**Background**
A supplier to machine builders needs a three-finger pneumatic soft gripper for its range. Its customers fit it to small robots on packing lines, where it lifts jars, lids and bottles of glass or aluminium. Rigid jaws chip or dent this work. Each builder mounts the gripper differently, so air lines may arrive from any side.

**Goals**
- Lift dry, smooth, round work 35 to 50 mm across and up to 0.35 kg, with lift accelerations to 0.5 g.
- Press on the work with no more than 5 N per finger, even at the supply's relief pressure.
- Run at 100 grips a minute.
- Change to another work size within five minutes, with hand tools.
- Let the user replace a worn finger with hexagon keys.

**Constraints**
- Height from mounting face to fingertips: 105 mm at most. Everything, air fittings included, stays within a 170 mm circle.
- Mass: 300 g at most.
- It bolts to an existing flange module with a flat face, four M4 screws on a 15 mm square, a 9 mm pilot and a 3 mm pin 11.5 mm from the centre.
- Air comes from an existing control unit: −50 to +100 kPa, relief at 120 kPa, in 6 mm tube. No electrical supply is available at the gripper.
- Surfaces that touch the work must be of a food-contact grade.
- Volume: 1,000 grippers a year. Making cost: €150 at most, bought parts included.
- The maker builds pneumatic automation parts. Its milling machines have three axes, and one fitter assembles at a bench with hand tools, without presses or curing time.

The designer's answer:

**What the grip must deliver**

The work weighs 0.35 × 9.81 = 3.4 N, or 5.2 N in a 0.5 g lift, so each finger carries 1.7 N by friction. I let the vented fingers lean 5.5° outward, which makes the mouth 8 mm wider at the tips than at the roots. The lean costs grip: at friction 0.9 on dry glass or aluminium, a finger holds 0.9 cos 5.5° − sin 5.5° = 0.80 of its force. Each must therefore press with 2.2 N, and never with more than 5 N.

**Decisions**

1. **A lobed finger, not a smooth tube.** A free curl of 22° from root to tip turns the finger through about 44°. The back of a smooth tube, 21 mm from the middle of the gripping wall, would stretch by 16 mm in 41 mm, or 40 %. At a modulus of 3.3 MPa, a back wall 18 × 1.5 mm needs 0.4 × 3.3 × 27 = 36 N. Air at 100 kPa on a chamber of about 15 × 16.5 mm gives 25 N. Three hollow lobes with 1.5 mm walls swell and push apart instead, against a 5 mm gripping pad that hardly stretches.

2. **Ribs between the lobes.** One passage, 12.4 × 5.4 mm, joins the lobes. It is narrower than they are, so a rib at least 2.2 mm thick stands at each notch. At 120 kPa the rib's sides carry 0.12 × 12.4 / (2 × 2.3) = 0.32 MPa. With 1.5 mm walls and a passage as wide as the lobes it would be almost 0.6 MPa. The finger should balloon only at about twice the relief pressure, an estimate still to be tested.

3. **Silicone of 60 Shore A.** It comes in food-contact grades and grips dry, smooth surfaces. The grade must also be a high-tear one, because blowing the finger off its mould core stretches the ribs once by about 85 %.

4. **Preset the fingers under the work's size.** On work that just touches the vented pad, 8.5 mm above the tip, air alone gives an estimated 1.9 N at 100 kPa, short of 2.2 N. That is 1.9 × 32.5 mm = 0.062 N m at the root. At relief pressure it is 2.4 N, with hardly any margin. So the fingers are set 2 mm a side under the work's size, vacuum spreads them for entry, and they grip at mid-pad. The rubber's own spring then adds to the air: an estimated 3.3 N at 100 kPa and 4 N at 120 kPa.

5. **Modules that slide, not a spare plate per size.** From 50 to 35 mm work the radius falls by 7.5 mm. To close that gap by curling, 32.5 mm from the bend, takes 13° of the 22° free curl and more than half the force. A plate for each size would cure that, but every user would need a stock of plates. Slots in one plate do it with six screws. Mid-pad stands at a radius of 27.6 mm with the modules fully out. With the 2 mm preset, 50 mm work needs them 4.6 mm in and 35 mm work 12.1 mm in. The slots give 15 mm, and the brackets meet at 14 mm.

6. **A pocketed plate.** The flange module lies flat on top, so screw heads must sink. Head and washers stack to 4 + 0.9 + 0.8 = 5.7 mm, and a 6.5 mm pocket in the 8.5 mm plate leaves them 0.8 mm below the face. The 2 mm floor also lets an M4 × 10 screw pass right through its nut. The plate is 6061-T6. In steel its estimated 43 g would become 125 g and take the gripper past 300 g.

7. **An extruded bracket.** Two hammer nuts hold each module in a T-slot across the bracket's head. At 1.5 N m each screw pulls 1.5 / (0.2 × 0.004) = 1,900 N, and at friction 0.3 the pair holds 1,100 N. The slot runs the full width, so a 6063-T6 extrusion brings it without milling. Holes for a tie screw and pins let modules be ganged side by side.

8. **A clamped root, not a bonded one.** Bonding needs curing time and makes the finger and housing one spare part. Here a rigid root support fills the finger's mouth, and the housing backs the collar outside. The collar is 1.8 mm thick with a 0.7 mm bead, in a gap of 2.0 mm, so it is squeezed to 2.0 / 2.5 of its thickness, or by 20 %. Air pushes the finger out with about 12.2 × 14.4 × 0.12 = 21 N. The collar's rim hangs on ledges on three sides, and a lip under the collar carries the fourth.

9. **One air port per module.** Channels in the plate would need sliding seals under every module. Each housing has its own M5 port with a push-in elbow that swivels to meet the tube. A straight fitting, about 15 mm long with the tube bent at 20 mm radius, would reach a radius of 53.7 + 15 + 20 + 3 = 92 mm, outside the circle. The 3 mm bore inside the root support is wider than the elbow's 2.5 mm, so the elbow sets the flow.

10. **A die-cast housing.** The cost aim settles this. The housing's room is 19 mm deep with 1.6 mm corners, so milling it takes a cutter of 3.2 mm or less, six diameters deep, 3,000 times a year. A casting in A380 needs only its gland, port, port face and screw holes machined. It asks for draft, 1.5° outside and 2° inside, and for a separate closing piece on the open side.

**Making**
- Plate, 1,000 a year: milled in two set-ups and anodised. This volume does not call for a casting tool.
- Bracket, 3,000: sawn from the extrusion, milled at both ends, tapped, anodised.
- Housing and closing piece, 3,000 each: die-cast and painted.
- Finger, 3,000: pressed round a core, blown off with air, trimmed, post-cured.
- Root support, 3,000: injection-moulded in acetal; the O-ring groove is milled afterwards, so no flash crosses the seat.
- Bought: elbows with gaskets, O-rings 5 × 1.5, hammer nuts, and screws. The slide screws come with captive washers, the module's own screws with locking patches.

**Assembly and service**
1. Hold the root support by its tab, roll on the O-ring and push on the finger.
2. Wet collar and ring with alcohol and push the root into the housing.
3. Fit the closing piece with two M2.5 screws.
4. Bolt the unit to its bracket with two M3 screws and fit the elbow. Test for leaks at 120 kPa and under vacuum.
5. Put the slide screws through the plate and run on the hammer nuts, one turn short of tight.
6. Slide each module's T-slot sideways over its nuts, set equal radii round a gauge cylinder and tighten to 1.5 N m.

To change a finger, turn the elbow down, undo the two M3 screws, then the two M2.5 screws that the bracket covered.

**Check against the brief**
- Payload 0.35 kg at 0.5 g: to be tested. Estimated hold is 3 × 3.3 × 0.80 = 7.9 N against 5.2 N. At 1 g the margin is only 1.15. At the tips it is 3 × 1.9 × 0.80 = 4.6 N, and at friction 0.5 it is 4.0 N: enough for half the payload, not for all. The buyer must say whether full-weight work can always enter to mid-pad.
- At most 5 N per finger: not shown, and to be tested; estimated 4 N at 120 kPa. The root moment, 2.4 × 32.5 = 78 N mm, gives that at mid-pad, 19.5 mm from the bend, before the rubber's spring is added, and 5 N at 15.6 mm. So 4 N is probably too low: the spring's share must be worked out, and work needs a depth stop, which isn't in the model yet.
- Work 35 to 50 mm: the settings are met. Entry is not yet free: at −50 kPa the mid-pad opens by slightly under 2 mm, less than the preset, so a rim will rub. The preset must shrink, and the hold be worked out again.
- 100 grips a minute: to be tested. At an estimated 300°/s, 33° out and back takes 0.22 s of the 0.6 s.
- Size change in five minutes: to be tested; six screws. Their heads face up, so where the flange module covers them the gripper must first come off, by four more screws.
- Finger replaced with hexagon keys: met, with 2 and 1.5 mm keys.
- Height: met, 94 mm. Circle: met, 147 mm with elbows upright and 150 mm with them turned sideways, or about 160 mm if the tube then bends up at 20 mm radius.
- Mass: estimated 250 g; to be weighed.
- Flange module, tube size and air-only supply: met, with M4 threads on a 15 mm square, a 9 mm bore, a 3 mm pin hole 11.5 mm from the centre, 6 mm elbows and nothing electrical.
- Food contact: to be confirmed with the compound's certificate.
- Three-axis milling and bench assembly: met.
- €150: not costed. Three equal modules, the castings and the extrusion serve it, but parts, tooling and labour must be added up before release.

Two weak spots remain. The ribs' 85 % stretch at demoulding is high, so the first mouldings must be checked for tears. Loss of air can drop the work, so holding it is left to the cell's valves; whether they shut when the supply fails is still to be asked of the buyer. They cannot hold it once a tube comes off or a finger tears, so the gripper's instructions must make it a condition of use that an interlocked guard keeps people clear of the work's path and of broken glass. This stays open until the buyer agrees to it.

design.py (build123d, millimetres) builds the pieces and their assembly, and ends with product, the parts list, where each made piece names the folder of its shop programs. Its other words: bodies: what moves as one, the first standing still; joins: how the copies of a body hold; joints: a tree, each at 0 in the pose drawn; holds_by: the pair that keeps a setting, or hand, or load; stops: copies that meet at the end of a range; cables: drawn only; order: each copy with the way it comes from, and how far; show: about six seconds of the product at work; stands: false if it is held, hung or bolted down; mounted: what a wall, door or bench holds; flexes: a piece that bends as the hinge; part_of: the larger machine; carries: the load of its use; yearly: how many are made in a year; spec: the ratings, loads, sizes and flows of such a product; drives: what moves each axis; tools: tool points with their payload.

FILE: design.py
"""Three-finger pneumatic soft gripper: a Y-shaped slide plate with three silicone finger modules."""

from math import cos, radians, sin, tan

from build123d import *


ARM_ANGLES = (90, 210, 330)
BASE = (Align.CENTER, Align.CENTER, Align.MIN)
HANGING = (Align.CENTER, Align.CENTER, Align.MAX)

# Plate: origin in the middle of its underside
PLATE_T = 8.5
ARM_W = 27.5
ARM_REACH = 42.5
ARM_CORNER_R = 3.5
FLANK_R = 20
PLATE_CHAMFER = 0.5
PLATE_EDGE_BREAK = 0.3
POCKET_MID = 26
POCKET_L = 24.5
POCKET_W = 20
POCKET_R = 3
POCKET_FLOOR = 2
SLOT_W = 4.5
SCREW_PITCH = 10.4
SCREW_R = 34  # the slide screws stand at the outer ends of their slots
SLIDE_TRAVEL = 15  # of one module; set alike, the three brackets meet at 14
FLANGE_SQUARE = 15
FLANGE_THREAD = 4
FLANGE_BORE = 9
PIN_D = 3
PIN_X = 11.5

# Bracket: origin in the middle of its top inner edge, x outward
BRACKET_W = 25.5
BRACKET_H = 42
HEAD_L = 19.2
HEAD_H = 11
HEAD_BEVEL = 4.4
LEG_T = 5
SHOULDER_H = 33.8
SHOULDER_R = 1.5
TONGUE_W = 17.5
TONGUE_CHAMFER = 0.6
PROFILE_R = 0.4
TSLOT_X = 12.6  # T-slot for the M4 hammer nuts of slot 6, 20 mm profile, with a head of 10 x 5.8
TSLOT_OPENING = 6.3  # opening and width leave the nut 0.5, for an extrusion that holds +-0.25
TSLOT_LIP = 2.1
TSLOT_HOOK = 1
TSLOT_RELIEF = 1.3
TSLOT_W = 10.5
TSLOT_SIDE = 5.4
TSLOT_DEPTH = 9.2
TSLOT_FLOOR_R = 3
TIE_D = 5.5  # a tie screw and a pin gang modules side by side
TIE_AT = (3.8, -5.6)
DOWEL_D = 3.3
DOWEL_DEPTH = 7
DOWEL_AT = (LEG_T / 2, -26.8)
LEG_THREAD = 3
LEG_CSK_D = 3.5

# Housing: origin in the middle of the lower edge of its joint face, x outward.
# Closing piece, finger and root support are drawn about the same origin.
HOUSING_DROP = 41.5  # below the plate
HOUSING_W = 24.4
HOUSING_H = 21.5
HOUSING_L = 25.3
HOUSING_R = 3
HOUSING_FOOT_R = 0.6
OUTER_DRAFT = 1.5
NECK_T = 6
NECK_H = 30
NECK_R = 3.5
NECK_BLEND = 2.5
NECK_EDGE_R = 0.6
NECK_SCREW_Y = 8.2
NECK_SCREW_Z = 25.8
NECK_HOLE_D = 3.4
NECK_CBORE_D = 6
NECK_GRIP = 3.4
PORT_Z = 14.5
PORT_THREAD = 5  # M5 x 0.8 air port
PORT_FACE = 27.3
BOSS_D = 9.4
BOSS_BLEND = 0.6
BOSS_EDGE_R = 0.6
INNER_DRAFT = 2
ROOM_L = 19
ROOM_W = 19.2
ROOM_FLOOR = 2
ROOM_TOP = 19.9
ROOM_R = 1.6
ROOM_END_R = 0.8
LEDGE = 1.1  # carries the finger's rim, in both side walls and in the closing piece
LEDGE_Z = 7.2
RIM_ROOM_TOP = 13
LIP_X = 14.3  # the floor's round edge stands in the finger's first notch, just clear of it at 120 kPa
LIP_R = 1  # above and below; the slot's sides have the lower radius too
FLARE = 55  # degrees through which the lower radius runs
FLARE_Z = 0.8
ENTRY = (1.2, 0.5)  # length and depth of the collar's lead-in on walls and ledges
GLAND_D = 7.5
GLAND_DEPTH = 4.2
GLAND_MOUTH_D = 8.6  # wider than the O-ring, which is 8.2 across in its groove
GLAND_LEAD_ANGLE = 30
LEAD_IN = 0.3
THREAD_LEAD_IN = 0.2
CLOSING_SCREW_Y = 7.1
CLOSING_SCREW_Z = 17
CLOSING_THREAD = 2.5
CLOSING_THREAD_L = 7
CLOSING_DRILL_D = 2.05
CLOSING_DRILL_L = 8.5
CORNER_BOSS_R = 2.4

# Closing piece
CLOSING_T = 2.8
CLOSING_W = 21.6
CLOSING_H = 20.8
CLOSING_R = 1.5
CLOSING_PLAY = 0.2  # each side, in the housing's rebate and on the bracket's tongue
CLOSING_RECESS = 0.2  # the bracket bears on the housing, clear of this face and its screws
CLOSING_DRAFT = 3
CLOSING_HOLE_D = 2.9
CLOSING_CSK_D = 5.8  # ISO 10642 M2.5
CLOSING_FOOT_R = 1.5  # where the finger leaves
LUG_L = 4.7
LUG_H = 7.4
LUG_R = 1.5

# Finger: u runs outward from the gripping face and v up along it; the face leans outward
FINGER_L = 44
FINGER_W = 18.3
FINGER_LEAN = 5.5
FACE_X = -1
PAD_T = 5
PAD_TOP = -1
PAD_TOP_R = 1
TIP_W = 13.3
TIP_TAPER_L = 8.5
TIP_BLEND = 4
RUBBER_R = 0.5
GROOVES = 5
GROOVE_FIRST = -9.5
GROOVE_PITCH = 5.1
GROOVE_L = 11.4
GROOVE_W = 2.2
GROOVE_DEPTH = 1.2
ARROW_TOP = -35
ARROW_H = 4.8
LOBES = 3
LOBE_FIRST = -8
LOBE_PITCH = 10.3
LOBE_U = 23.6
LOBE_TIP_T = 5.6
LOBE_ROOT_T = 6.9
LAST_LOBE_EXTRA = 1.5
LOBE_R = 2
SPINE_U = 14
NOTCH_R = 0.9
BELLOWS_W = 18
BELLOWS_TAPER = 4
BELLOWS_EDGE_R = 1.8
NOSE_U = 11
NOSE_V = -42.5
NOSE_R = 5
NOSE_BLEND = 2.5
NOSE_W = 8
NOSE_FROM = -33.5
NOSE_SIDE_R = 10
WALL = 1.5  # of the three lobes only, which must swell
CHAMBER_U = 5.6
CHAMBER_R = 1.2  # along the flanks
CHAMBER_CORNER_R = 1.4  # across the finger
PASSAGE_U = 6.4  # the passage is narrower than the lobes: it leaves a hoop rib at each notch and a thick neck
PASSAGE_W = 12.4
PASSAGE_R = 2.2
RIB_WALL = 2.2  # behind the passage; beside it the ribs are 2.3 to 2.7 thick
RIB_EDGE_R = 0.6
NOSE_ROOM = (3, 8)  # depth and width of the hollow that keeps the nose's walls even
CHAMBER_END = -37.5
ROOT_BLEND = 1  # between neck and collar, and between neck and pad
COLLAR_GAP = 2  # between the housing and the root support's spigot
COLLAR_PLAY = 0.2  # each side, in the housing; the squeezed bead swells into it
ROOT_TOP = 10
ROOT_R = 1.2
MOUTH_FLOOR = 4.2
BEAD = 0.7  # drawn free; root support and housing squeeze collar and bead by 20 %
BEAD_Z = 7.2  # level with the ledges, so it stays on the spigot when air and work draw the collar down
BEAD_W = 2.4

BEND_V = -3
GRIP_Z = 8.5  # where the pad meets the work, above the tip
HIGHEST_KPA = 120  # the ribs keep the bellows from ballooning up to about twice this; it stretches 31 % at 100 kPa and 38 % at 120
VACUUM_CURL = -11  # at -50 kPa
SPREAD = -20  # full vacuum folds the lobes onto each other
WORKING_CURL, WORKING_N = 22, 1.9  # free curl, and force on work that just touches the relaxed pad, at 100 kPa
CURL, HIGHEST_N = 26, 2.4  # at 120 kPa; with the modules set 8 mm in, the three tips meet
SIDE_LOAD_N = 4  # the most that the work presses on one pad
BEND_SPEED = 300
# For the full payload the modules are set 2 mm a side under the work's size, spread by vacuum, and grip at mid-pad. Air and the rubber's
# own spring then press 3.3 N a finger at 100 kPa; at friction 0.9 they hold 8 N, for lifts to 0.5 g. At the tips, or at friction 0.5, half of it
PAYLOAD_KG = 0.35

# Root support
SUPPORT_WALL = 1.5
SUPPORT_DRAFT = 1
SUPPORT_PLAY = 0.2
NOSE_PLAY = 0.1  # each side, in the milled gland
SUPPORT_R = 0.4
GATE_ROOM = 0.7  # for the gate's stub, between the flange's inner edge and the closing piece
SPIGOT_L = 5.5
HOOD_W = 7.6
HOOD_X = 8.5
RIB_T = 2.4  # behind the hood the rib is the tab by which the finger is held and pushed home
SEAT_D = 5.2  # the groove's floor squeezes the O-ring, which is drawn free, by 22 %
SEAT_W = 2
SEAT_LIP = 0.8  # pilots the nose, and brings the ring out with it
AIR_D = 3
ORING_BORE = 5
ORING_CORD = 1.5

# Push-in elbow, M5 to 6 mm tube: origin on the port face, z out of the port, the tube comes from +x.
# Its grip ring, inner seals and the collar's 1 mm release stroke are left out
TUBE_D = 6
ELBOW_BORE = 2.5
ELBOW_THREAD_L = 4  # the standard length of M5 fittings
GASKET_D = 7.8
GASKET_T = 0.4  # as squeezed, at 1.5 N m
STUD_AF = 8
STUD_HEX = (1.6, 8.2)
STUD_H = 9.4
SWIVEL_D = 5
SWIVEL_L = 2
ELBOW_AXIS = 14
BEND_D = 8.4
BARREL_D = 11.8
BARREL = (3.2, 12)
TUBE_STOP = 2
GUIDE_D = 11.2
GUIDE_T = 1.1
SKIRT_D = 9.2
SKIRT_FROM = 9
SLEEVE_D = 7.6
SLEEVE_FROM = 8
BARB_D = 8.4
COLLAR_OVAL = (11.6, 10.2)
COLLAR = (13.8, 15.3)

# Standard parts
SLIDE_SCREW = dict(d=4, length=10, head_d=7, head_h=4, key=3)  # 1.5 N m; the slide then holds 1100 N
BLANK_D, BLANK_L = 3.5, 2  # its thread is rolled behind the washers, and keeps them on
BRACKET_SCREW = dict(d=3, length=8, head_d=5.7, head_h=1.65, key=2)  # 0.9 N m
CLOSING_SCREW = dict(d=2.5, length=8, head_d=5.6, key=1.5)  # 0.5 N m
WASHER_D, WASHER_BORE, WASHER_T = 8, 3.6, 0.8  # ISO 10673 S; it spreads the load toward the T-slot's lips
SPRING_WASHER_D, SPRING_WASHER_T = 7, 0.9  # pressed flat
NUT_L, NUT_W, NUT_T, NUT_BEVEL, NUT_NECK = 10, 5.8, 3.1, 1, 1.3

# Worked out
PLATE_Z = FINGER_L + HOUSING_DROP
BRACKET_R = SCREW_R - TSLOT_X
FLANGE_HOLES = [(i * FLANGE_SQUARE / 2, j * FLANGE_SQUARE / 2) for i, j in ((1, 1), (-1, 1), (-1, -1), (1, -1))]
NECK_HOLES = [(side * NECK_SCREW_Y, NECK_SCREW_Z) for side in (-1, 1)]
LEG_HOLES = [(y, z - HOUSING_DROP) for y, z in NECK_HOLES]
SPARE_HOLE = (0, DOWEL_AT[1])
CLOSING_HOLES = [(side * CLOSING_SCREW_Y, CLOSING_SCREW_Z) for side in (-1, 1)]
BOSS_Y, BOSS_Z = CLOSING_SCREW_Y - CORNER_BOSS_R, CLOSING_SCREW_Z - CORNER_BOSS_R
GLAND_FLOOR = ROOM_L + GLAND_DEPTH
GLAND_LEAD_L = (GLAND_MOUTH_D - GLAND_D) / 2 / tan(radians(GLAND_LEAD_ANGLE))
NOSE_END = GLAND_FLOOR - SUPPORT_PLAY
SEAT_X = NOSE_END - SEAT_LIP - SEAT_W / 2
RIM_X = CLOSING_T - LEDGE
LEAN = Pos(FACE_X, 0, 0) * Rot(0, -FINGER_LEAN, 0)
TIP_V = -FINGER_L / cos(radians(FINGER_LEAN))
LOBE_V = [LOBE_FIRST - k * LOBE_PITCH for k in range(LOBES)]


def slope(degrees):
    return tan(radians(degrees))


def rounded_outline(corners):
    """A face from corners (x, y, radius)."""
    with BuildSketch() as outline:
        with BuildLine():
            Polyline(*[c[:2] for c in corners], close=True)
        make_face()
        for x, y, r in corners:
            if r:
                fillet(outline.vertices().sort_by_distance((x, y, 0))[0], r)
    return outline.sketch


def mirrored(half):
    """Corners of an outline that is symmetric about x = 0, from those of its right half."""
    return half + [(-x, y, r) for x, y, r in reversed(half) if x]


def facing_in(x):
    """A plane at x whose normal points to the gripper's centre; its own x is the piece's -y."""
    return Plane((x, 0, 0), x_dir=(0, -1, 0), z_dir=(-1, 0, 0))


def make_plate():
    with BuildPart() as plate:
        with BuildSketch() as outline:
            with PolarLocations(ARM_REACH / 2, len(ARM_ANGLES), ARM_ANGLES[0]):
                Rectangle(ARM_REACH, ARM_W)
            fillet([v for v in outline.vertices() if Vector(v).length > ARM_REACH], ARM_CORNER_R)
            fillet([v for v in outline.vertices() if Vector(v).length < ARM_W], FLANK_R)
        extrude(amount=PLATE_T)
        with BuildSketch(Plane.XY.offset(POCKET_FLOOR)):
            with PolarLocations(POCKET_MID, len(ARM_ANGLES), ARM_ANGLES[0]):
                RectangleRounded(POCKET_L, POCKET_W, POCKET_R)
        extrude(amount=PLATE_T, mode=Mode.SUBTRACT)
        Hole(FLANGE_BORE / 2)
        chamfer(plate.faces().sort_by(Axis.Z)[-1].edges(), PLATE_CHAMFER)
        chamfer(plate.faces().sort_by(Axis.Z)[0].edges(), PLATE_EDGE_BREAK)
        with BuildSketch():
            with PolarLocations(SCREW_R - SLIDE_TRAVEL / 2, len(ARM_ANGLES), ARM_ANGLES[0]):
                with GridLocations(0, SCREW_PITCH, 1, 2):
                    SlotOverall(SLIDE_TRAVEL + SLIDE_SCREW["d"], SLOT_W)
        extrude(amount=POCKET_FLOOR, mode=Mode.SUBTRACT)
        with Locations(Plane.XY.offset(PLATE_T)):
            with Locations(*FLANGE_HOLES):
                CounterSinkHole(FLANGE_THREAD / 2, FLANGE_THREAD / 2 + PLATE_EDGE_BREAK, counter_sink_angle=90)
            with Locations((PIN_X, 0)):
                CounterSinkHole(PIN_D / 2, PIN_D / 2 + PLATE_EDGE_BREAK, counter_sink_angle=90)
    return plate.part


def bracket_profile():
    """The extruded section, as corners (x, z, radius)."""
    r = PROFILE_R
    lip, hook, wall = TSLOT_OPENING / 2, TSLOT_OPENING / 2 + TSLOT_HOOK, TSLOT_W / 2
    slot = [(lip, 0, r), (lip, -TSLOT_LIP, r), (hook - r / 2, -TSLOT_LIP, r), (hook + r / 2, -TSLOT_RELIEF, r), (wall, -TSLOT_RELIEF, r), (wall, -TSLOT_SIDE, 2 * r), (0, -TSLOT_DEPTH, TSLOT_FLOOR_R)]
    outside = [(0, 0, r), (0, -BRACKET_H, r), (LEG_T, -BRACKET_H, r), (LEG_T, -HEAD_H, r), (HEAD_L - HEAD_BEVEL, -HEAD_H, 2 * r), (HEAD_L, HEAD_BEVEL - HEAD_H, 2 * r), (HEAD_L, 0, r)]
    return outside + [(TSLOT_X + x, z, radius) for x, z, radius in mirrored(slot)]


def make_bracket():
    section = rounded_outline(bracket_profile())
    shoulder = rounded_outline([(0, -HEAD_H, 0), (0, -SHOULDER_H, SHOULDER_R), (LEG_T, -SHOULDER_H, SHOULDER_R), (LEG_T, -HEAD_H, 0)])
    with BuildPart() as bracket:
        with BuildSketch(Plane.XZ):
            add(section)
        extrude(amount=BRACKET_W / 2, both=True)
        for side in (-1, 1):  # notches leave a tongue between two round shoulders
            with BuildSketch(Plane.XZ.offset(side * TONGUE_W / 2)):
                with Locations((LEG_T / 2, SHOULDER_R - SHOULDER_H)):
                    Rectangle(2 * LEG_T, BRACKET_H, align=(Align.CENTER, Align.MAX))
                add(shoulder, mode=Mode.SUBTRACT)
            extrude(amount=side * BRACKET_W, mode=Mode.SUBTRACT)
        with BuildSketch(Plane.YZ):  # lead-in of the tongue
            with Locations((-TONGUE_W / 2, -BRACKET_H), (TONGUE_W / 2, -BRACKET_H)):
                RegularPolygon(TONGUE_CHAMFER, 4)
        extrude(amount=LEG_T, mode=Mode.SUBTRACT)
        with Locations(Plane.XZ), Locations(TIE_AT):
            Hole(TIE_D / 2)
        with BuildSketch(Plane.XZ.offset(BRACKET_W / 2 - DOWEL_DEPTH)):
            with Locations(DOWEL_AT):
                Circle(DOWEL_D / 2)
        dowel_hole = extrude(amount=DOWEL_DEPTH, mode=Mode.PRIVATE)
        add([dowel_hole, dowel_hole.mirror(Plane.XZ)], mode=Mode.SUBTRACT)
        for face, holes in ((Plane.YZ.offset(LEG_T), LEG_HOLES), (facing_in(0), [SPARE_HOLE])):
            with Locations(face), Locations(*holes):
                CounterSinkHole(LEG_THREAD / 2, LEG_CSK_D / 2, LEG_T, counter_sink_angle=90)
    return bracket.part


def housing_skin():
    """The housing's outside, solid."""
    rise = HOUSING_L * slope(OUTER_DRAFT)
    blend_x = NECK_T - NECK_EDGE_R / 2
    side = rounded_outline([(0, 0, 0), (HOUSING_L, rise, 0), (HOUSING_L, HOUSING_H - rise, 0), (blend_x, HOUSING_H - blend_x * slope(OUTER_DRAFT), NECK_BLEND), (blend_x, NECK_H - NECK_R, 0), (0, NECK_H - NECK_R, 0)])
    crown = rounded_outline(mirrored([(HOUSING_W / 2, HOUSING_H / 2, 0), (HOUSING_W / 2, NECK_H, NECK_R)]))
    with BuildPart() as neck:
        with BuildSketch(Plane.YZ):
            add(crown)
        extrude(amount=NECK_T, taper=OUTER_DRAFT)
        fillet(neck.faces().sort_by(Axis.X)[-1].edges(), NECK_EDGE_R)
    with BuildPart() as skin:
        with BuildSketch(Plane.XZ):
            add(side)
        extrude(amount=HOUSING_W, both=True)
        with BuildSketch():
            Polygon((0, -HOUSING_W / 2), (HOUSING_L, rise - HOUSING_W / 2), (HOUSING_L, HOUSING_W / 2 - rise), (0, HOUSING_W / 2), align=None)
        extrude(amount=NECK_H, mode=Mode.INTERSECT)
        fillet([e for e in skin.edges() if e.center().X > NECK_T - 1 and e.center().Z > 1 and (abs(e.center().Y) > 1 or e.center().X > HOUSING_L - 1)], HOUSING_R)
        fillet([e for e in skin.edges() if e.center().X > 1 and e.center().Z < 1], HOUSING_FOOT_R)
        add(neck.part)
        with BuildSketch(Plane.YZ.offset(ROOM_L)):
            with Locations((0, PORT_Z)):
                Circle(BOSS_D / 2 + (PORT_FACE - ROOM_L) * slope(OUTER_DRAFT))
        extrude(amount=PORT_FACE - ROOM_L, taper=OUTER_DRAFT)
        fillet([e for e in skin.edges(Select.NEW) if e.center().X < PORT_FACE - 1], BOSS_BLEND)
        fillet(skin.faces().sort_by(Axis.X)[-1].edges(), BOSS_EDGE_R)
    return skin.part


def room_half_width(x):
    return ROOM_W / 2 - x * slope(INNER_DRAFT)


def room_core(play=0):
    """The housing's room, between the bosses of the closing screws; with play, what fits into it."""
    side = ROOM_W / 2 - play
    section = rounded_outline(mirrored([(side, ROOM_FLOOR, ROOM_R), (side, BOSS_Z, ROOM_R), (BOSS_Y, BOSS_Z, CORNER_BOSS_R), (BOSS_Y, ROOM_TOP, ROOM_R)]))
    with BuildPart() as core:
        with BuildSketch(Plane.YZ):
            add(section)
        extrude(amount=ROOM_L - play, taper=INNER_DRAFT)
        fillet(core.faces().sort_by(Axis.X)[-1].edges(), ROOM_END_R)
    return core.part


def rim_core(play=0):
    """The wider part of the room, above the ledges."""
    with BuildPart() as core:
        with BuildSketch(Plane.YZ):
            with Locations((0, LEDGE_Z)):
                Rectangle(ROOM_W + 2 * (LEDGE - play), RIM_ROOM_TOP - LEDGE_Z, align=(Align.CENTER, Align.MIN))
        extrude(amount=ROOM_L - play, taper=INNER_DRAFT)
        fillet(core.edges().filter_by_position(Axis.X, 1, ROOM_L + 1), ROOM_END_R)
    return core.part


def slot_core():
    """The slot through which the finger leaves the housing, with its bell mouth."""
    start = -1
    plan = rounded_outline([(start, -room_half_width(start), 0), (LIP_X, -room_half_width(LIP_X), ROOM_R), (LIP_X, room_half_width(LIP_X), ROOM_R), (start, room_half_width(start), 0)])
    with BuildPart() as core:
        for amount, taper in ((ROOM_FLOOR + 2 * ROOM_R, 0), (-FLARE_Z - 0.3, -FLARE)):
            with BuildSketch(Plane.XY.offset(FLARE_Z)):
                add(plan)
            extrude(amount=amount, taper=taper)
        split(bisect_by=Plane.YZ)
        fillet([e for e in core.edges() if abs(e.center().Z - FLARE_Z) < 0.01 and e.center().X > 1], LIP_R)
    return core.part


def entry_core():
    """The lead-ins for the finger's collar, on the side walls and on the ledges."""
    length, depth = ENTRY
    start, end = CLOSING_T - length / 4, CLOSING_T + length
    flare = depth * (end - start) / length
    wall, ledge = room_half_width(end), LEDGE_Z + end * slope(INNER_DRAFT)
    with BuildPart() as core:
        with BuildSketch(Plane.XZ):
            Polygon((start, ledge - flare), (end + 2 * length, ledge + 2 * depth), (start, ledge + 2 * depth), align=None)
        extrude(amount=HOUSING_W, both=True)
        with BuildSketch():
            Polygon(*[(x, side * (room_half_width(x) + LEDGE)) for x, side in ((0, -1), (ROOM_L, -1), (ROOM_L, 1), (0, 1))], align=None)
        extrude(amount=HOUSING_H, mode=Mode.INTERSECT)
        with BuildSketch(Plane.XY.offset(-1)):
            Polygon((start, -wall - flare), (end, -wall), (end, wall), (start, wall + flare), align=None)
        extrude(amount=ledge + 1 + depth)
    return core.part


def housing_casting():
    """The housing as cast, without holes and machining stock."""
    skin, cores, entry = housing_skin(), [room_core(), rim_core(), slot_core()], entry_core()
    rebate_y = CLOSING_W / 2 + CLOSING_PLAY
    rebate = rounded_outline(mirrored([(rebate_y, -1, 0), (rebate_y, CLOSING_H + CLOSING_PLAY, CLOSING_R)]))
    with BuildPart() as casting:
        add(skin)
        add(cores, mode=Mode.SUBTRACT)
        fillet([e for e in casting.edges() if LIP_X - ROOM_R < e.center().X < LIP_X + 0.01 and ROOM_FLOOR < e.center().Z < ROOM_FLOOR + ROOM_R and e.bounding_box().size.Y > 1], LIP_R)  # the lip's upper edge
        add(entry, mode=Mode.SUBTRACT)
        with BuildSketch(Plane.YZ):
            add(rebate)
        extrude(amount=CLOSING_T, taper=CLOSING_DRAFT, mode=Mode.SUBTRACT)
    return casting.part


def make_housing():
    casting = housing_casting()
    with BuildPart() as housing:
        add(casting)
        with Locations(facing_in(ROOM_L)), Locations((0, PORT_Z)):
            Cylinder(GLAND_MOUTH_D / 2, ROOM_END_R, align=BASE, mode=Mode.SUBTRACT)
            Cone(GLAND_D / 2, GLAND_MOUTH_D / 2, GLAND_LEAD_L, align=HANGING, mode=Mode.SUBTRACT)
            Cylinder(GLAND_D / 2, GLAND_DEPTH, align=HANGING, mode=Mode.SUBTRACT)
        with Locations(Plane.YZ.offset(PORT_FACE)), Locations((0, PORT_Z)):
            CounterSinkHole(PORT_THREAD / 2, PORT_THREAD / 2 + THREAD_LEAD_IN, PORT_FACE - GLAND_FLOOR, counter_sink_angle=90)
        with Locations(facing_in(CLOSING_T)), Locations(*CLOSING_HOLES):
            CounterSinkHole(CLOSING_THREAD / 2, CLOSING_THREAD / 2 + THREAD_LEAD_IN, CLOSING_THREAD_L, counter_sink_angle=90)
            Cylinder(CLOSING_DRILL_D / 2, CLOSING_DRILL_L, align=HANGING, mode=Mode.SUBTRACT)
        for d, start in ((NECK_HOLE_D, 0), (NECK_CBORE_D, NECK_GRIP)):
            with BuildSketch(Plane.YZ.offset(start)):
                with Locations(*NECK_HOLES):
                    Circle(d / 2)
            extrude(amount=NECK_T + NECK_BLEND, mode=Mode.SUBTRACT)
    return housing.part


def closing_blank():
    """The closing piece without its recess and holes."""
    cover = rounded_outline(mirrored([(CLOSING_W / 2, 0, 0), (CLOSING_W / 2, CLOSING_H, CLOSING_R)]))
    lug_y = TONGUE_W / 2 + CLOSING_PLAY
    with BuildPart() as lug:
        with BuildSketch(facing_in(0)):
            with Locations((lug_y, 0)):
                Rectangle(HOUSING_W / 2 - lug_y, LUG_H, align=Align.MIN)
        extrude(amount=LUG_L, taper=OUTER_DRAFT)
        fillet(lug.faces().sort_by(Axis.X)[0].edges().filter_by(Axis.Y), LUG_R)
        fillet(lug.faces().sort_by(Axis.X)[0].edges().sort_by(Axis.Y)[-1], LEAD_IN)
    with BuildPart() as closing:
        with BuildSketch(Plane.YZ):
            add(cover)
        extrude(amount=CLOSING_T, taper=CLOSING_DRAFT)
        fillet(closing.faces().sort_by(Axis.X)[-1].edges().sort_by(Axis.Z)[0], CLOSING_FOOT_R)
        with BuildSketch(Plane.XZ):  # groove for the finger's rim and the root support's flange
            flare = LEDGE * slope(CLOSING_DRAFT)
            low, high = LEDGE_Z + RIM_X * slope(INNER_DRAFT), ROOT_TOP + SUPPORT_WALL + 2 * SUPPORT_PLAY
            Polygon((RIM_X, low), (CLOSING_T, low - flare), (CLOSING_T, high + flare), (RIM_X, high), align=None)
        extrude(amount=CLOSING_W, both=True, mode=Mode.SUBTRACT)
        add([lug.part, lug.part.mirror(Plane.XZ)])
    return closing.part


def make_closing_piece():
    blank = closing_blank()
    with BuildPart() as closing:
        add(blank)
        with BuildSketch(Plane.YZ):  # all but the lugs' feet
            Rectangle(TONGUE_W + 2 * CLOSING_PLAY, LUG_H, align=(Align.CENTER, Align.MIN))
            with Locations((0, LUG_H)):
                Rectangle(CLOSING_W, CLOSING_H - LUG_H, align=(Align.CENTER, Align.MIN))
        extrude(amount=CLOSING_RECESS, mode=Mode.SUBTRACT)
        with Locations(facing_in(CLOSING_RECESS)), Locations(*CLOSING_HOLES):
            CounterSinkHole(CLOSING_HOLE_D / 2, CLOSING_CSK_D / 2, CLOSING_T, counter_sink_angle=90)
    return closing.part


def root_outline(inset, ledge=0):
    """A plan that lies inset within the finger's collar or, given the ledge, within its rim."""
    corners = [(x, room_half_width(x) + ledge - inset, ROOT_R) for x in (CLOSING_T - ledge + inset, ROOM_L - inset)]
    return rounded_outline([(x, -y, r) for x, y, r in corners] + corners[::-1])


def lobe_corners(v, inset, root_u, tip_r, root_r):
    """Corners (u, v, radius) of the lobe at v, from its root above to its root below; inset gives the chamber within."""
    taper = (LOBE_ROOT_T - LOBE_TIP_T) / 2 / (LOBE_U - SPINE_U)
    root, tip = (LOBE_TIP_T / 2 - inset + (LOBE_U - u) * taper for u in (root_u, LOBE_U - inset))
    low = v - (LAST_LOBE_EXTRA if v == LOBE_V[-1] else 0)
    return [(root_u, v + root, root_r), (LOBE_U - inset, v + tip, tip_r), (LOBE_U - inset, low - tip, tip_r), (root_u, low - root, root_r)]


def bellows(corners, inset, edge_r, back):
    """A solid from its side outline, inset within the flanks. It narrows away from the pad, and the outside toward the nose too; its edges beyond u = back are rounded."""
    side = rounded_outline(corners)
    flare = PAD_T * slope(BELLOWS_TAPER) - inset
    nose = [(BELLOWS_W / 2 + flare, TIP_V, 0)] if inset else [(NOSE_W / 2 + flare, TIP_V, 0), (BELLOWS_W / 2 + flare, NOSE_FROM, NOSE_SIDE_R)]
    front = rounded_outline(mirrored([*nose, (BELLOWS_W / 2 + flare, ROOT_TOP, 0)]))
    with BuildPart() as solid:
        with BuildSketch(Plane.YZ):
            add(front)
        extrude(amount=LOBE_U + 1, taper=BELLOWS_TAPER)
        with BuildSketch(Plane.XZ):
            add(side)
        extrude(amount=BELLOWS_W, both=True, mode=Mode.INTERSECT)
        flanks = [e for f in solid.faces() if abs(f.normal_at().Y) > 0.5 for e in f.edges()]
        fillet([e for e in flanks if flanks.count(e) == 1 and e.center().X > back and e.center().Z < MOUTH_FLOOR - 0.01], edge_r)
    return solid.part


def finger_skin():
    """The finger's outside, solid."""
    front = CLOSING_T + COLLAR_PLAY
    low_u, high_u = ((front - FACE_X + v * sin(radians(FINGER_LEAN))) / cos(radians(FINGER_LEAN)) for v in (PAD_TOP, MOUTH_FLOOR))  # the neck is flush with the collar
    lobes = [corner for v in LOBE_V for corner in lobe_corners(v, 0, SPINE_U, LOBE_R, NOTCH_R)]
    nose = [(NOSE_U + 1, lobes[-1][1], NOSE_BLEND), (NOSE_U - 1, NOSE_V, NOSE_R), (PAD_T - 1, NOSE_V, 0)]
    neck = [(low_u, PAD_TOP, 0), (high_u, MOUTH_FLOOR, 0), (SPINE_U, MOUTH_FLOOR, 0)]
    body = bellows([*neck, *lobes[:-1], *nose], 0, BELLOWS_EDGE_R, PAD_T)
    face = rounded_outline(mirrored([(TIP_W / 2, TIP_V, RUBBER_R), (FINGER_W / 2, TIP_V + TIP_TAPER_L, TIP_BLEND), (FINGER_W / 2, PAD_TOP, 0)]))
    arrow = rounded_outline(mirrored([(0, ARROW_TOP - ARROW_H, RUBBER_R), (GROOVE_L / 2 + RUBBER_R, ARROW_TOP, RUBBER_R)]))
    collar, rim = room_core(COLLAR_PLAY), rim_core(COLLAR_PLAY)
    with BuildPart() as pad:
        with BuildSketch(Plane.YZ):
            add(face)
        extrude(amount=PAD_T)
        fillet(pad.faces().sort_by(Axis.Z)[-1].edges().sort_by(Axis.X)[0], PAD_TOP_R)
        with BuildSketch(Plane.YZ):
            with Locations(*[(0, GROOVE_FIRST - k * GROOVE_PITCH) for k in range(GROOVES)]):
                RectangleRounded(GROOVE_L, GROOVE_W, RUBBER_R)
            add(arrow)
        extrude(amount=GROOVE_DEPTH, mode=Mode.SUBTRACT)
    with BuildPart() as skin:  # metal backs the collar and its sealing bead all round
        add(collar)
        split(bisect_by=Plane.YZ.offset(front))
        add(body.moved(LEAN))
        fillet([e for e in skin.edges(Select.NEW) if e.center().X > front + 0.01], ROOT_BLEND)
        add(rim)
        split(bisect_by=Plane.YZ.offset(RIM_X + COLLAR_PLAY))
        split(bisect_by=Plane.XY.offset(ROOT_TOP), keep=Keep.BOTTOM)
        add(pad.part.moved(LEAN))
        fillet(skin.edges().filter_by(Axis.Y).sort_by_distance((front, 0, PAD_TOP))[0], ROOT_BLEND)
    return skin.part


def finger_chamber():
    """The air space: the mouth with its lead-in and sealing bead, the passage, and the hollow lobes with a rib between each two."""
    lobes = [bellows(lobe_corners(v, WALL, CHAMBER_U, CHAMBER_CORNER_R, CHAMBER_CORNER_R), WALL, CHAMBER_R, 0) for v in LOBE_V]
    with BuildPart() as passage:
        with BuildSketch(Plane.XY.offset(LOBE_V[-1])), Locations((PASSAGE_U, 0)):
            RectangleRounded(*NOSE_ROOM, CHAMBER_R, align=(Align.MIN, Align.CENTER))
        extrude(amount=CHAMBER_END - LOBE_V[-1])
        fillet(passage.faces().sort_by(Axis.Z)[0].edges(), CHAMBER_R - 0.1)
        with BuildSketch(Plane.XY.offset(LOBE_V[-1])), Locations((PASSAGE_U, 0)):
            RectangleRounded(SPINE_U - RIB_WALL - PASSAGE_U, PASSAGE_W, PASSAGE_R, align=(Align.MIN, Align.CENTER))
        extrude(amount=MOUTH_FLOOR - LOBE_V[-1])
        add(lobes)
        fillet(passage.edges(Select.NEW), RIB_EDGE_R)
    bead = [(BEAD_Z - BEAD_W / 2, 0), (BEAD_Z - BEAD_W / 4, BEAD), (BEAD_Z + BEAD_W / 4, BEAD), (BEAD_Z + BEAD_W / 2, 0)]
    sections = [(z, root_outline(COLLAR_GAP + proud)) for z, proud in [(MOUTH_FLOOR, 0), *bead, (ROOT_TOP - LEAD_IN, 0), (ROOT_TOP, -LEAD_IN)]]
    with BuildPart() as chamber:
        for z, section in sections:
            with BuildSketch(Plane.XY.offset(z)):
                add(section)
        loft(ruled=True)
        add(passage.part.moved(LEAN))
    return chamber.part


def make_finger():
    skin, chamber = finger_skin(), finger_chamber()
    with BuildPart() as finger:
        add(skin)
        add(chamber, mode=Mode.SUBTRACT)
    return finger.part


def hood(inset, bottom):
    """The root support's round-topped air hood; inset gives the room within."""
    r, front = HOOD_W / 2 - inset, ROOM_L - SUPPORT_PLAY
    flare = (PORT_Z - bottom) * slope(SUPPORT_DRAFT)
    ends = (HOOD_X + inset, front - (COLLAR_GAP + inset + SUPPORT_R if inset else 0))
    with BuildPart() as solid:
        with BuildSketch(Plane.YZ):
            with BuildLine():
                Polyline((-r, PORT_Z), (-r - flare, bottom), (r + flare, bottom), (r, PORT_Z))
                ThreePointArc((r, PORT_Z), (0, PORT_Z + r), (-r, PORT_Z))
            make_face()
        extrude(amount=ends[1])
        split(bisect_by=Plane((ends[0], 0, bottom), z_dir=(1, 0, -slope(SUPPORT_DRAFT))))
        if inset:
            split(bisect_by=Plane((ends[1], 0, bottom), z_dir=(-1, 0, -slope(SUPPORT_DRAFT))))
        closed_ends = [f for f in solid.faces() if f.normal_at().X < -0.9 or inset and f.normal_at().X > 0.9]
        fillet([e for f in closed_ends for e in f.edges().sort_by(Axis.Z)[1:]], SUPPORT_R + SUPPORT_WALL - inset)
    return solid.part


def support_hollow():
    """The air space under the root support, which its core forms."""
    dome = hood(SUPPORT_WALL, ROOT_TOP - 1)
    inset = COLLAR_GAP + SUPPORT_WALL
    with BuildPart() as hollow:
        with BuildSketch(Plane.XY.offset(ROOT_TOP - SPIGOT_L)):
            with Locations(((CLOSING_T + ROOM_L) / 2, 0)):
                Rectangle(ROOM_L - CLOSING_T - 2 * inset, 2 * (room_half_width(ROOM_L) - inset))
        extrude(amount=SPIGOT_L, taper=SUPPORT_DRAFT)
        fillet(hollow.edges().filter_by_position(Axis.Z, ROOT_TOP - SPIGOT_L + 1, ROOT_TOP + 1), SUPPORT_R)
        add(dome)
    return hollow.part


def air_bore():
    """The passage through the root support's nose."""
    with BuildPart() as bore:
        with BuildSketch(Plane.YZ.offset(GLAND_FLOOR)):
            with Locations((0, PORT_Z)):
                Circle(AIR_D / 2)
        extrude(amount=(HOOD_X + ROOM_L) / 2 - GLAND_FLOOR, taper=SUPPORT_DRAFT / 2)
    return bore.part


def support_moulding():
    """The root support as moulded, without its groove."""
    flange, spigot = root_outline(SUPPORT_PLAY, LEDGE), root_outline(COLLAR_GAP)
    dome, hollow, bore = hood(0, ROOT_TOP + 1), support_hollow(), air_bore()
    rib = [(x, ROOM_TOP - SUPPORT_PLAY - x * slope(INNER_DRAFT)) for x in (ROOM_L - 2, CLOSING_T + SUPPORT_PLAY)]
    with BuildPart() as support:
        with BuildSketch(Plane.XY.offset(ROOT_TOP)):
            add(flange)
        extrude(amount=SUPPORT_WALL)
        split(bisect_by=Plane.YZ.offset(RIM_X + GATE_ROOM))
        with BuildSketch(Plane.XY.offset(ROOT_TOP)):
            add(spigot)
        extrude(amount=-SPIGOT_L, taper=SUPPORT_DRAFT / 2)
        fillet(support.edges(Select.LAST).group_by(Axis.Z)[-1], SUPPORT_R)
        chamfer(support.faces().sort_by(Axis.Z)[0].edges(), BEAD)
        add(dome)
        with BuildSketch(Plane.XY.offset(ROOT_TOP + 1)):  # under pressure the rib bears on the housing's roof and on the closing piece
            with Locations(((rib[0][0] + rib[1][0]) / 2, 0)):
                Rectangle(rib[0][0] - rib[1][0], RIB_T + 0.2)
        extrude(amount=ROOM_TOP - ROOT_TOP, taper=SUPPORT_DRAFT / 2)
        split(bisect_by=Plane((rib[0][0], 0, rib[0][1]), z_dir=(-slope(INNER_DRAFT), 0, -1)))
        fillet([e for e in support.edges().filter_by(Axis.X) if 0 < abs(e.center().Y) < RIB_T and e.center().Z > PORT_Z], SUPPORT_R)
        deck = support.faces().filter_by(Plane.XY).filter_by_position(Axis.Z, ROOT_TOP + 1, ROOT_TOP + 2).edges()
        fillet([e for e in deck if abs(e.center().Y) < HOOD_W / 2 + 1 and e.center().X > CLOSING_T], SUPPORT_R)
        with Locations(Plane.YZ.offset(ROOM_L - SUPPORT_PLAY)), Locations((0, PORT_Z)):
            Cylinder(GLAND_D / 2 - NOSE_PLAY, GLAND_DEPTH, align=BASE)
        chamfer(support.faces().sort_by(Axis.X)[-1].edges(), LEAD_IN)
        add([hollow, bore], mode=Mode.SUBTRACT)
    return support.part


def make_root_support():
    moulding = support_moulding()
    with BuildPart() as support:
        add(moulding)
        with BuildSketch(Plane.YZ.offset(SEAT_X)), Locations((0, PORT_Z)):
            Circle(GLAND_D / 2)
            Circle(SEAT_D / 2, mode=Mode.SUBTRACT)
        extrude(amount=SEAT_W / 2, both=True, mode=Mode.SUBTRACT)
    return support.part


def make_o_ring():
    with BuildPart() as ring:
        Torus((ORING_BORE + ORING_CORD) / 2, ORING_CORD / 2)
    return ring.part


def make_elbow_stud():
    with BuildPart() as stud:
        with BuildSketch(Plane.XZ):
            corner, (low, high) = STUD_AF / 2 / cos(radians(30)), STUD_HEX
            r, ease = STUD_AF / 2 - 0.1, 0.4
            Polygon((0, -ELBOW_THREAD_L), (PORT_THREAD / 2 - ease, -ELBOW_THREAD_L), (PORT_THREAD / 2, ease - ELBOW_THREAD_L), (PORT_THREAD / 2, GASKET_T), (r, GASKET_T), (r, low), (corner, low + ease), (corner, high - ease), (r, high), (r, STUD_H), (SWIVEL_D / 2, STUD_H), (SWIVEL_D / 2, STUD_H + SWIVEL_L), (0, STUD_H + SWIVEL_L), align=None)
        revolve(axis=Axis.Z)
        with BuildSketch():
            RegularPolygon(STUD_AF / 2, 6, major_radius=False)
        extrude(amount=ELBOW_AXIS, both=True, mode=Mode.INTERSECT)
        Hole(ELBOW_BORE / 2)
    return stud.part


def tube_plane(x):
    """A plane square to the elbow's tube."""
    return Plane((x, 0, ELBOW_AXIS), z_dir=(1, 0, 0))


def make_elbow_body():
    with BuildPart() as body:
        with Locations(tube_plane(BARREL[0])):
            Cylinder(BARREL_D / 2, BARREL[1] - BARREL[0], align=BASE)
        fillet(body.faces().sort_by(Axis.X)[0].edges(), 1.2)
        fillet(body.faces().sort_by(Axis.X)[-1].edges(), 0.3)
        with Locations(tube_plane(-BEND_D / 2)):
            knee = Cylinder(BEND_D / 2 + 0.2, BEND_D, align=BASE, mode=Mode.PRIVATE)
        add(knee.fillet(BEND_D / 2 - 0.4, knee.faces().sort_by(Axis.X)[0].edges()))
        with Locations((0, 0, STUD_H)):
            Cylinder(BEND_D / 2 - 0.1, ELBOW_AXIS - STUD_H, align=BASE)
            Cylinder(SWIVEL_D / 2, SWIVEL_L, align=BASE, mode=Mode.SUBTRACT)
            Cylinder(ELBOW_BORE / 2, ELBOW_AXIS - STUD_H, align=BASE, mode=Mode.SUBTRACT)
        for d, start in ((ELBOW_BORE + 0.5, -ELBOW_BORE / 2 - 0.2), (TUBE_D + 0.2, TUBE_STOP + 1), (BARB_D, SLEEVE_FROM - 1), (SKIRT_D, SKIRT_FROM)):
            with Locations(tube_plane(start)):
                Cylinder(d / 2, COLLAR[1], align=BASE, mode=Mode.SUBTRACT)
    return body.part


def make_elbow_guide():
    with BuildPart() as guide:
        with Locations(tube_plane(BARREL[1])):
            Cylinder(GUIDE_D / 2, GUIDE_T, align=BASE)
            fillet(guide.faces().sort_by(Axis.X)[-1].edges(), 0.4)
            Hole(SLEEVE_D / 2)
        with BuildSketch(tube_plane(SKIRT_FROM)):
            Circle(SKIRT_D / 2)
            Circle(BARB_D / 2, mode=Mode.SUBTRACT)
        extrude(amount=BARREL[1] - SKIRT_FROM)
    return guide.part


def make_elbow_collar():
    with BuildPart() as collar:
        with BuildSketch(Plane((COLLAR[0], 0, ELBOW_AXIS), x_dir=(0, 0, 1), z_dir=(1, 0, 0))):
            Ellipse(COLLAR_OVAL[0] / 2, COLLAR_OVAL[1] / 2)
        extrude(amount=COLLAR[1] - COLLAR[0])
        fillet(collar.edges().filter_by(GeomType.ELLIPSE), 0.4)
        with Locations(tube_plane(SLEEVE_FROM)):
            Cylinder(SLEEVE_D / 2, COLLAR[0] - SLEEVE_FROM, align=BASE)
            Cone(SLEEVE_D / 2 - 0.1, BARB_D / 2, BARREL[1] - SLEEVE_FROM, align=BASE)  # catches behind the guide
        with Locations(tube_plane(COLLAR[1])):
            CounterSinkHole(TUBE_D / 2 + 0.1, TUBE_D / 2 + 0.4, counter_sink_angle=90)
    return collar.part


def make_port_gasket():
    with BuildPart() as gasket:
        Cylinder(GASKET_D / 2, GASKET_T, align=BASE)
        Hole(PORT_THREAD / 2)
    return gasket.part


def make_washer():
    with BuildPart() as washer:
        Cylinder(WASHER_D / 2, WASHER_T, align=BASE)
        Hole(WASHER_BORE / 2)
    return washer.part


def make_spring_washer():
    with BuildPart() as washer:
        Cylinder(SPRING_WASHER_D / 2, SPRING_WASHER_T, align=BASE)
        Hole(WASHER_BORE / 2)
        with Locations(Location((SPRING_WASHER_D / 2, 0, SPRING_WASHER_T / 2), (30, 0, 0))):  # the slanting split
            Box(SPRING_WASHER_D / 2, 0.25, 4 * SPRING_WASHER_T, mode=Mode.SUBTRACT)
    return washer.part


def make_slide_screw():
    d, length, head_d, head_h, key = SLIDE_SCREW.values()
    with BuildPart() as screw:
        Cylinder(head_d / 2, head_h, align=BASE)
        fillet(screw.faces().sort_by(Axis.Z)[-1].edges(), d / 10)
        Cylinder(BLANK_D / 2, BLANK_L, align=HANGING)
        with Locations((0, 0, -BLANK_L)):
            Cylinder(d / 2, length - BLANK_L, align=HANGING)
        chamfer(screw.faces().sort_by(Axis.Z)[0].edges(), d / 8)
        with BuildSketch(Plane.XY.offset(head_h)):
            RegularPolygon(key / 2, 6, major_radius=False)
        extrude(amount=-0.55 * head_h, mode=Mode.SUBTRACT)
    return screw.part


def make_bracket_screw():
    d, length, head_d, head_h, key = BRACKET_SCREW.values()
    with BuildPart() as screw:
        with BuildSketch(Plane.XZ):
            with BuildLine():
                rim, crown, ease = (head_d / 2, 0.15 * head_h), (0.65 * key, head_h), d / 8
                Polyline(crown, (0, head_h), (0, -length), (d / 2 - ease, -length), (d / 2, ease - length), (d / 2, 0), (head_d / 2, 0), rim)
                RadiusArc(rim, crown, -d)
            make_face()
        revolve(axis=Axis.Z)
        with BuildSketch(Plane.XY.offset(head_h)):
            RegularPolygon(key / 2, 6, major_radius=False)
        extrude(amount=-0.65 * head_h, mode=Mode.SUBTRACT)
    return screw.part


def make_closing_screw():
    d, length, head_d, key = CLOSING_SCREW.values()
    with BuildPart() as screw:
        Cylinder(d / 2, length, align=HANGING)
        chamfer(screw.faces().sort_by(Axis.Z)[0].edges(), d / 10)
        Cone(d / 2, head_d / 2, (head_d - d) / 2, align=HANGING)
        with BuildSketch():
            RegularPolygon(key / 2, 6, major_radius=False)
        extrude(amount=-0.45 * d, mode=Mode.SUBTRACT)
    return screw.part


def make_hammer_nut():
    with BuildPart() as nut:
        with BuildSketch(Plane.YZ) as side:
            Rectangle(NUT_L, NUT_T, align=(Align.CENTER, Align.MAX))
            chamfer(side.vertices().group_by(Axis.Y)[0], NUT_BEVEL)
        extrude(amount=NUT_W / 2, both=True)
        with BuildSketch() as plan:
            Rectangle(NUT_W, NUT_L)
            fillet([v for v in plan.vertices() if v.X * v.Y > 0], 0.45 * NUT_W)  # two round corners let it turn one way
        extrude(amount=-NUT_T, mode=Mode.INTERSECT)
        with BuildSketch() as neck:
            Rectangle(NUT_W, NUT_W)
            fillet([v for v in neck.vertices() if v.X * v.Y > 0], 0.45 * NUT_W)
        extrude(amount=NUT_NECK)
        Hole(SLIDE_SCREW["d"] / 2)
    return nut.part

# Places: each module's frame has x outward along its arm
ARMS = [Rot(0, 0, angle) for angle in ARM_ANGLES]
BRACKETS = [arm * Pos(BRACKET_R, 0, PLATE_Z) for arm in ARMS]
HOUSINGS = [arm * Pos(BRACKET_R + LEG_T, 0, FINGER_L) for arm in ARMS]
OUTWARD, INWARD = Rot(0, 90, 0), Rot(0, -90, 0)
ELBOWS = [at * Pos(PORT_FACE, 0, PORT_Z) * OUTWARD * Rot(0, 0, 180) for at in HOUSINGS]
CLAMPS = [arm * Pos(SCREW_R, side * SCREW_PITCH / 2, PLATE_Z) for arm in ARMS for side in (-1, 1)]

if __name__ == "__main__":
    bracket, housing, closing_piece, finger, root_support = make_bracket(), make_housing(), make_closing_piece(), make_finger(), make_root_support()
    stud, body, guide, collar = make_elbow_stud(), make_elbow_body(), make_elbow_guide(), make_elbow_collar()
    gasket, washer = make_port_gasket(), make_washer()
    o_ring, spring_washer, hammer_nut = make_o_ring(), make_spring_washer(), make_hammer_nut()
    slide_screw, bracket_screw, closing_screw = make_slide_screw(), make_bracket_screw(), make_closing_screw()
    assembly = Compound(children=[
        Pos(0, 0, PLATE_Z) * make_plate(),  # Plate-1
        *[at * bracket for at in BRACKETS],  # Bracket
        *[at * housing for at in HOUSINGS],  # Housing
        *[at * closing_piece for at in HOUSINGS],  # Closing piece
        *[at * finger for at in HOUSINGS],  # Finger
        *[at * root_support for at in HOUSINGS],  # Root support
        *[at * Pos(SEAT_X, 0, PORT_Z) * OUTWARD * o_ring for at in HOUSINGS],  # O-ring
        *[at * stud for at in ELBOWS],  # Elbow stud
        *[at * body for at in ELBOWS],  # Elbow body
        *[at * guide for at in ELBOWS],  # Elbow guide
        *[at * collar for at in ELBOWS],  # Elbow collar
        *[at * gasket for at in ELBOWS],  # Port gasket
        *[at * Pos(CLOSING_RECESS + (CLOSING_CSK_D - CLOSING_SCREW["head_d"]) / 2, y, z) * INWARD * closing_screw for at in HOUSINGS for y, z in CLOSING_HOLES],  # Closing screw
        *[at * Pos(NECK_GRIP, y, z) * OUTWARD * bracket_screw for at in HOUSINGS for y, z in NECK_HOLES],  # Bracket screw
        *[at * Pos(0, 0, -TSLOT_LIP) * Rot(0, 0, 90) * hammer_nut for at in CLAMPS],  # Hammer nut
        *[at * Pos(0, 0, POCKET_FLOOR) * washer for at in CLAMPS],  # Washer
        *[at * Pos(0, 0, POCKET_FLOOR + WASHER_T) * spring_washer for at in CLAMPS],  # Spring washer
        *[at * Pos(0, 0, POCKET_FLOOR + WASHER_T + SPRING_WASHER_T) * slide_screw for at in CLAMPS],  # Slide screw
    ])

MODULES = (1, 2, 3)
ELBOW = "compact push-in elbow M5, 6 mm tube, long hexagon, swivelling, 10 bar"
SEMS = "socket cap screw M4 x 10 with captive spring washer and plain washer (SEMS, DIN 6900-3), A2"
ELBOW_FIXED, ELBOW_SWIVEL = ("Elbow stud", "Port gasket"), ("Elbow body", "Elbow guide", "Elbow collar")


def copies(n, *names):
    return [f"{name}-{n}" for name in names]


def pairs(n, *names):
    return [f"{name}-{k}" for name in names for k in (2 * n - 1, 2 * n)]


def point(place, *at):
    return list((place * Pos(*at)).position)


def way(n, *direction):
    return point(ARMS[n - 1], *direction)


def module_steps(n):
    inward, outward = way(n, -1, 0, 0), way(n, 1, 0, 0)
    return [
        {"group": f"finger {n}", "steps": [
            {"put": copies(n, "Root support")},  # held by its tab
            {"put": copies(n, "O-ring"), "from": outward, "travel": 10},  # rolled over the lip into its groove
            {"put": copies(n, "Finger"), "from": [0, 0, -1], "travel": 15}]},
        {"group": f"actuator {n}", "steps": [
            {"put": copies(n, "Housing")},
            {"put": [f"@finger {n}"], "from": inward, "travel": 30},  # by the same tab, with collar and O-ring wetted with alcohol
            {"put": copies(n, "Closing piece"), "from": inward, "travel": 10},
            {"put": pairs(n, "Closing screw"), "from": inward, "travel": 12}]},
        {"group": f"module {n}", "steps": [  # leak-tested as a unit
            {"put": copies(n, "Bracket")},
            {"put": [f"@actuator {n}"], "from": outward, "travel": 30},
            {"put": pairs(n, "Bracket screw"), "from": outward, "travel": 35},
            {"put": copies(n, *ELBOW_FIXED, *ELBOW_SWIVEL), "from": outward, "travel": 10}]},
        # One arm holds each nut in the open, crosswise, while the other runs its screw in to one turn short of tight.
        # The module's T-slot then slides over both nuts, and hangs on them until they are tightened.
        *[step for k in (2 * n - 1, 2 * n) for step in (
            {"put": copies(k, "Slide screw", "Spring washer", "Washer"), "from": [0, 0, 1], "travel": 20},
            {"put": copies(k, "Hammer nut"), "from": [0, 0, -1], "travel": 10})],
        {"put": [f"@module {n}"], "from": way(n, 0, 1, 0), "travel": 30},
    ]


def bend_torque(newtons):
    """N m about the hinge, of a force on the work."""
    return round(newtons * (FINGER_L + BEND_V - GRIP_Z) / 1000, 3)


def all_three(joint, value):
    return {f"{joint} {n}": value for n in MODULES}


product = {
    "name": "Three-finger pneumatic soft gripper",
    "yearly": 1000,
    "pieces": {
        "Plate": {"folder": "plate", "material": "aluminium 6061-T6", "finish": "anodised aluminium"},
        "Bracket": {"folder": "bracket", "material": "aluminium 6063-T6", "finish": "anodised aluminium"},
        "Housing": {"folder": "housing", "material": "aluminium A380", "finish": "#cfd1d6 paint"},
        "Closing piece": {"folder": "closing_piece", "material": "aluminium A380", "finish": "#cfd1d6 paint"},
        "Finger": {"folder": "finger", "material": "silicone", "finish": "black rubber"},  # a high-tear food grade of 60 Shore A, post-cured
        "Root support": {"folder": "root_support", "material": "acetal (POM)", "finish": "white plastic"},
        "O-ring": {"bought": "ORING 5x1.5", "material": "rubber NBR", "finish": "black rubber"},
        "Elbow stud": {"bought": ELBOW, "material": "brass", "finish": "nickel", "grams": 4.2, "threads": [{"male": True, "d": PORT_THREAD, "pitch": 0.8, "from": [0, 0, 0], "to": [0, 0, -ELBOW_THREAD_L]}]},
        "Elbow body": {"bought": ELBOW, "material": "pbt", "finish": "#dfe3e6 plastic", "grams": 1.3},
        "Elbow guide": {"bought": ELBOW, "material": "brass", "finish": "nickel", "grams": 0.7},
        "Elbow collar": {"bought": ELBOW, "material": "pom", "finish": "white plastic", "grams": 0.2},
        "Port gasket": {"bought": ELBOW, "material": "rubber NBR", "finish": "black rubber", "grams": 0.02},  # nitrile on a steel ring
        "Closing screw": {"bought": "ISO10642 M2.5x8 A2 with locking patch", "finish": "stainless steel"},
        "Bracket screw": {"bought": "ISO7380 M3x8 A2 with locking patch", "finish": "stainless steel"},
        "Slide screw": {"bought": SEMS, "material": "stainless steel", "finish": "stainless steel", "grams": 1.9, "threads": [{"male": True, "d": SLIDE_SCREW["d"], "pitch": 0.7, "from": [0, 0, -BLANK_L], "to": [0, 0, -SLIDE_SCREW["length"]]}]},
        "Hammer nut": {"bought": "hammer nut for profile 20, slot 6, M4, steel", "material": "mild steel", "finish": "nickel", "grams": 1.2, "threads": [{"male": False, "d": 4, "pitch": 0.7, "from": [0, 0, NUT_NECK], "to": [0, 0, -NUT_T]}]},
        "Washer": {"bought": SEMS, "material": "stainless steel", "finish": "stainless steel", "grams": 0.25},
        "Spring washer": {"bought": SEMS, "material": "stainless steel", "finish": "stainless steel", "grams": 0.2},
    },
    "bodies": {
        "plate": ["Plate-1"],
        **{f"module {n}": copies(n, "Bracket", "Housing", "Closing piece", "Root support", "O-ring", *ELBOW_FIXED) + pairs(n, "Closing screw", "Bracket screw", "Hammer nut", "Washer", "Spring washer", "Slide screw") for n in MODULES},
        **{f"elbow {n}": copies(n, *ELBOW_SWIVEL) for n in MODULES},
        **{f"finger {n}": copies(n, "Finger") for n in MODULES},  # its root stays fast in the housing, only the rest moves
    },
    "joins": [[*copies(n, "Elbow guide", "Elbow body"), "press"] for n in MODULES],  # as the fitting is sold; the interference is not drawn
    "joints": [
        # Two slide screws press each bracket to the plate; the friction of its own seal keeps each elbow's aim
        *[{"name": f"slide {n}", "type": "slide", "on": "plate", "moves": f"module {n}", "at": point(ARMS[n - 1], SCREW_R, 0, PLATE_Z), "axis": way(n, -1, 0, 0), "range": [0, SLIDE_TRAVEL], "holds_by": [f"Bracket-{n}", "Plate-1"]} for n in MODULES],
        *[{"name": f"swivel {n}", "type": "hinge", "on": f"module {n}", "moves": f"elbow {n}", "at": point(ELBOWS[n - 1], 0, 0, STUD_H), "axis": way(n, 1, 0, 0), "holds_by": copies(n, "Elbow body", "Elbow stud")} for n in MODULES],
        *[{"name": f"bend {n}", "type": "hinge", "on": f"module {n}", "moves": f"finger {n}", "at": point(HOUSINGS[n - 1] * LEAN, PAD_T / 2, 0, BEND_V), "axis": way(n, 0, 1, 0), "range": [SPREAD, CURL], "flexes": f"Finger-{n}"} for n in MODULES],
    ],
    "stops": [{"joint": f"slide {n}", "at": end, "between": [f"Slide screw-{2 * n}", "Plate-1"]} for n in MODULES for end in (0, SLIDE_TRAVEL)],
    # Each finger is its own air actuator, and carries a third of the payload. The ratings are those against the work
    # at the relaxed pad; they fall to nothing as the finger curls
    "drives": [{"joint": f"bend {n}", "by": copies(n, "Housing", "Finger"), "rated": bend_torque(WORKING_N), "peak": bend_torque(HIGHEST_N), "speed": BEND_SPEED} for n in MODULES],
    "tools": [{"on": f"Finger-{n}", "at": [0, 0, GRIP_Z], "payload_kg": PAYLOAD_KG / len(MODULES)} for n in MODULES],
    # Supply: air only, from vacuum to 100 kPa (120 at most), by one 6 mm tube to each elbow. Valves, pressure sensor and stop
    # circuit are in the cell's control unit, a cabinet of its own. The gripper has no rail, motor, brake, encoder or wire.
    "cables": [],
    "order": [{"put": ["Plate-1"]}, *[step for n in MODULES for step in module_steps(n)]],
    "show": [
        {"move": all_three("bend", VACUUM_CURL), "seconds": 0.8},  # vacuum spreads the fingers
        {"move": all_three("bend", WORKING_CURL), "seconds": 1},  # pressure grips
        {"move": all_three("bend", 0), "seconds": 0.6},  # vented
        {"move": all_three("slide", 8), "seconds": 1},  # loosened and set by hand for smaller work
        {"move": all_three("bend", VACUUM_CURL), "seconds": 0.6},
        {"move": all_three("bend", WORKING_CURL), "seconds": 0.8},
        {"move": all_three("bend", 0), "seconds": 0.6},
        {"move": all_three("slide", 0), "seconds": 0.8},
    ],
    "spec": {
        "grams": 250,
        "size": [None, None, PLATE_Z + PLATE_T],
        "mates": [["Plate-1", f"holes {FLANGE_SQUARE}"], ["Plate-1", f"M{FLANGE_THREAD}"]],
        # The finger is a closed room: "out" is its last lobe, and the air leaves the way it came
        "flows": [{"of": "air", "bar": HIGHEST_KPA / 100, "in": point(ELBOWS[n - 1], COLLAR[1] - 1, 0, ELBOW_AXIS), "out": point(HOUSINGS[n - 1] * LEAN, CHAMBER_U + WALL, 0, LOBE_V[-1]), "bore": 2} for n in MODULES],
        "loads": [
            *[{"in": f"Finger-{n}", "bar": HIGHEST_KPA / 100} for n in MODULES],
            *[{"joint": f"bend {n}", "newton_metres": bend_torque(SIDE_LOAD_N)} for n in MODULES],
        ],
    },
    "carries": [{"on": [f"Finger-{n}" for n in MODULES], "newtons": round(9.81 * PAYLOAD_KG, 1)}],
    "stands": False,
    "mounted": ["Plate-1"],  # on the robot's flange module
    "part_of": "robot arm",
}
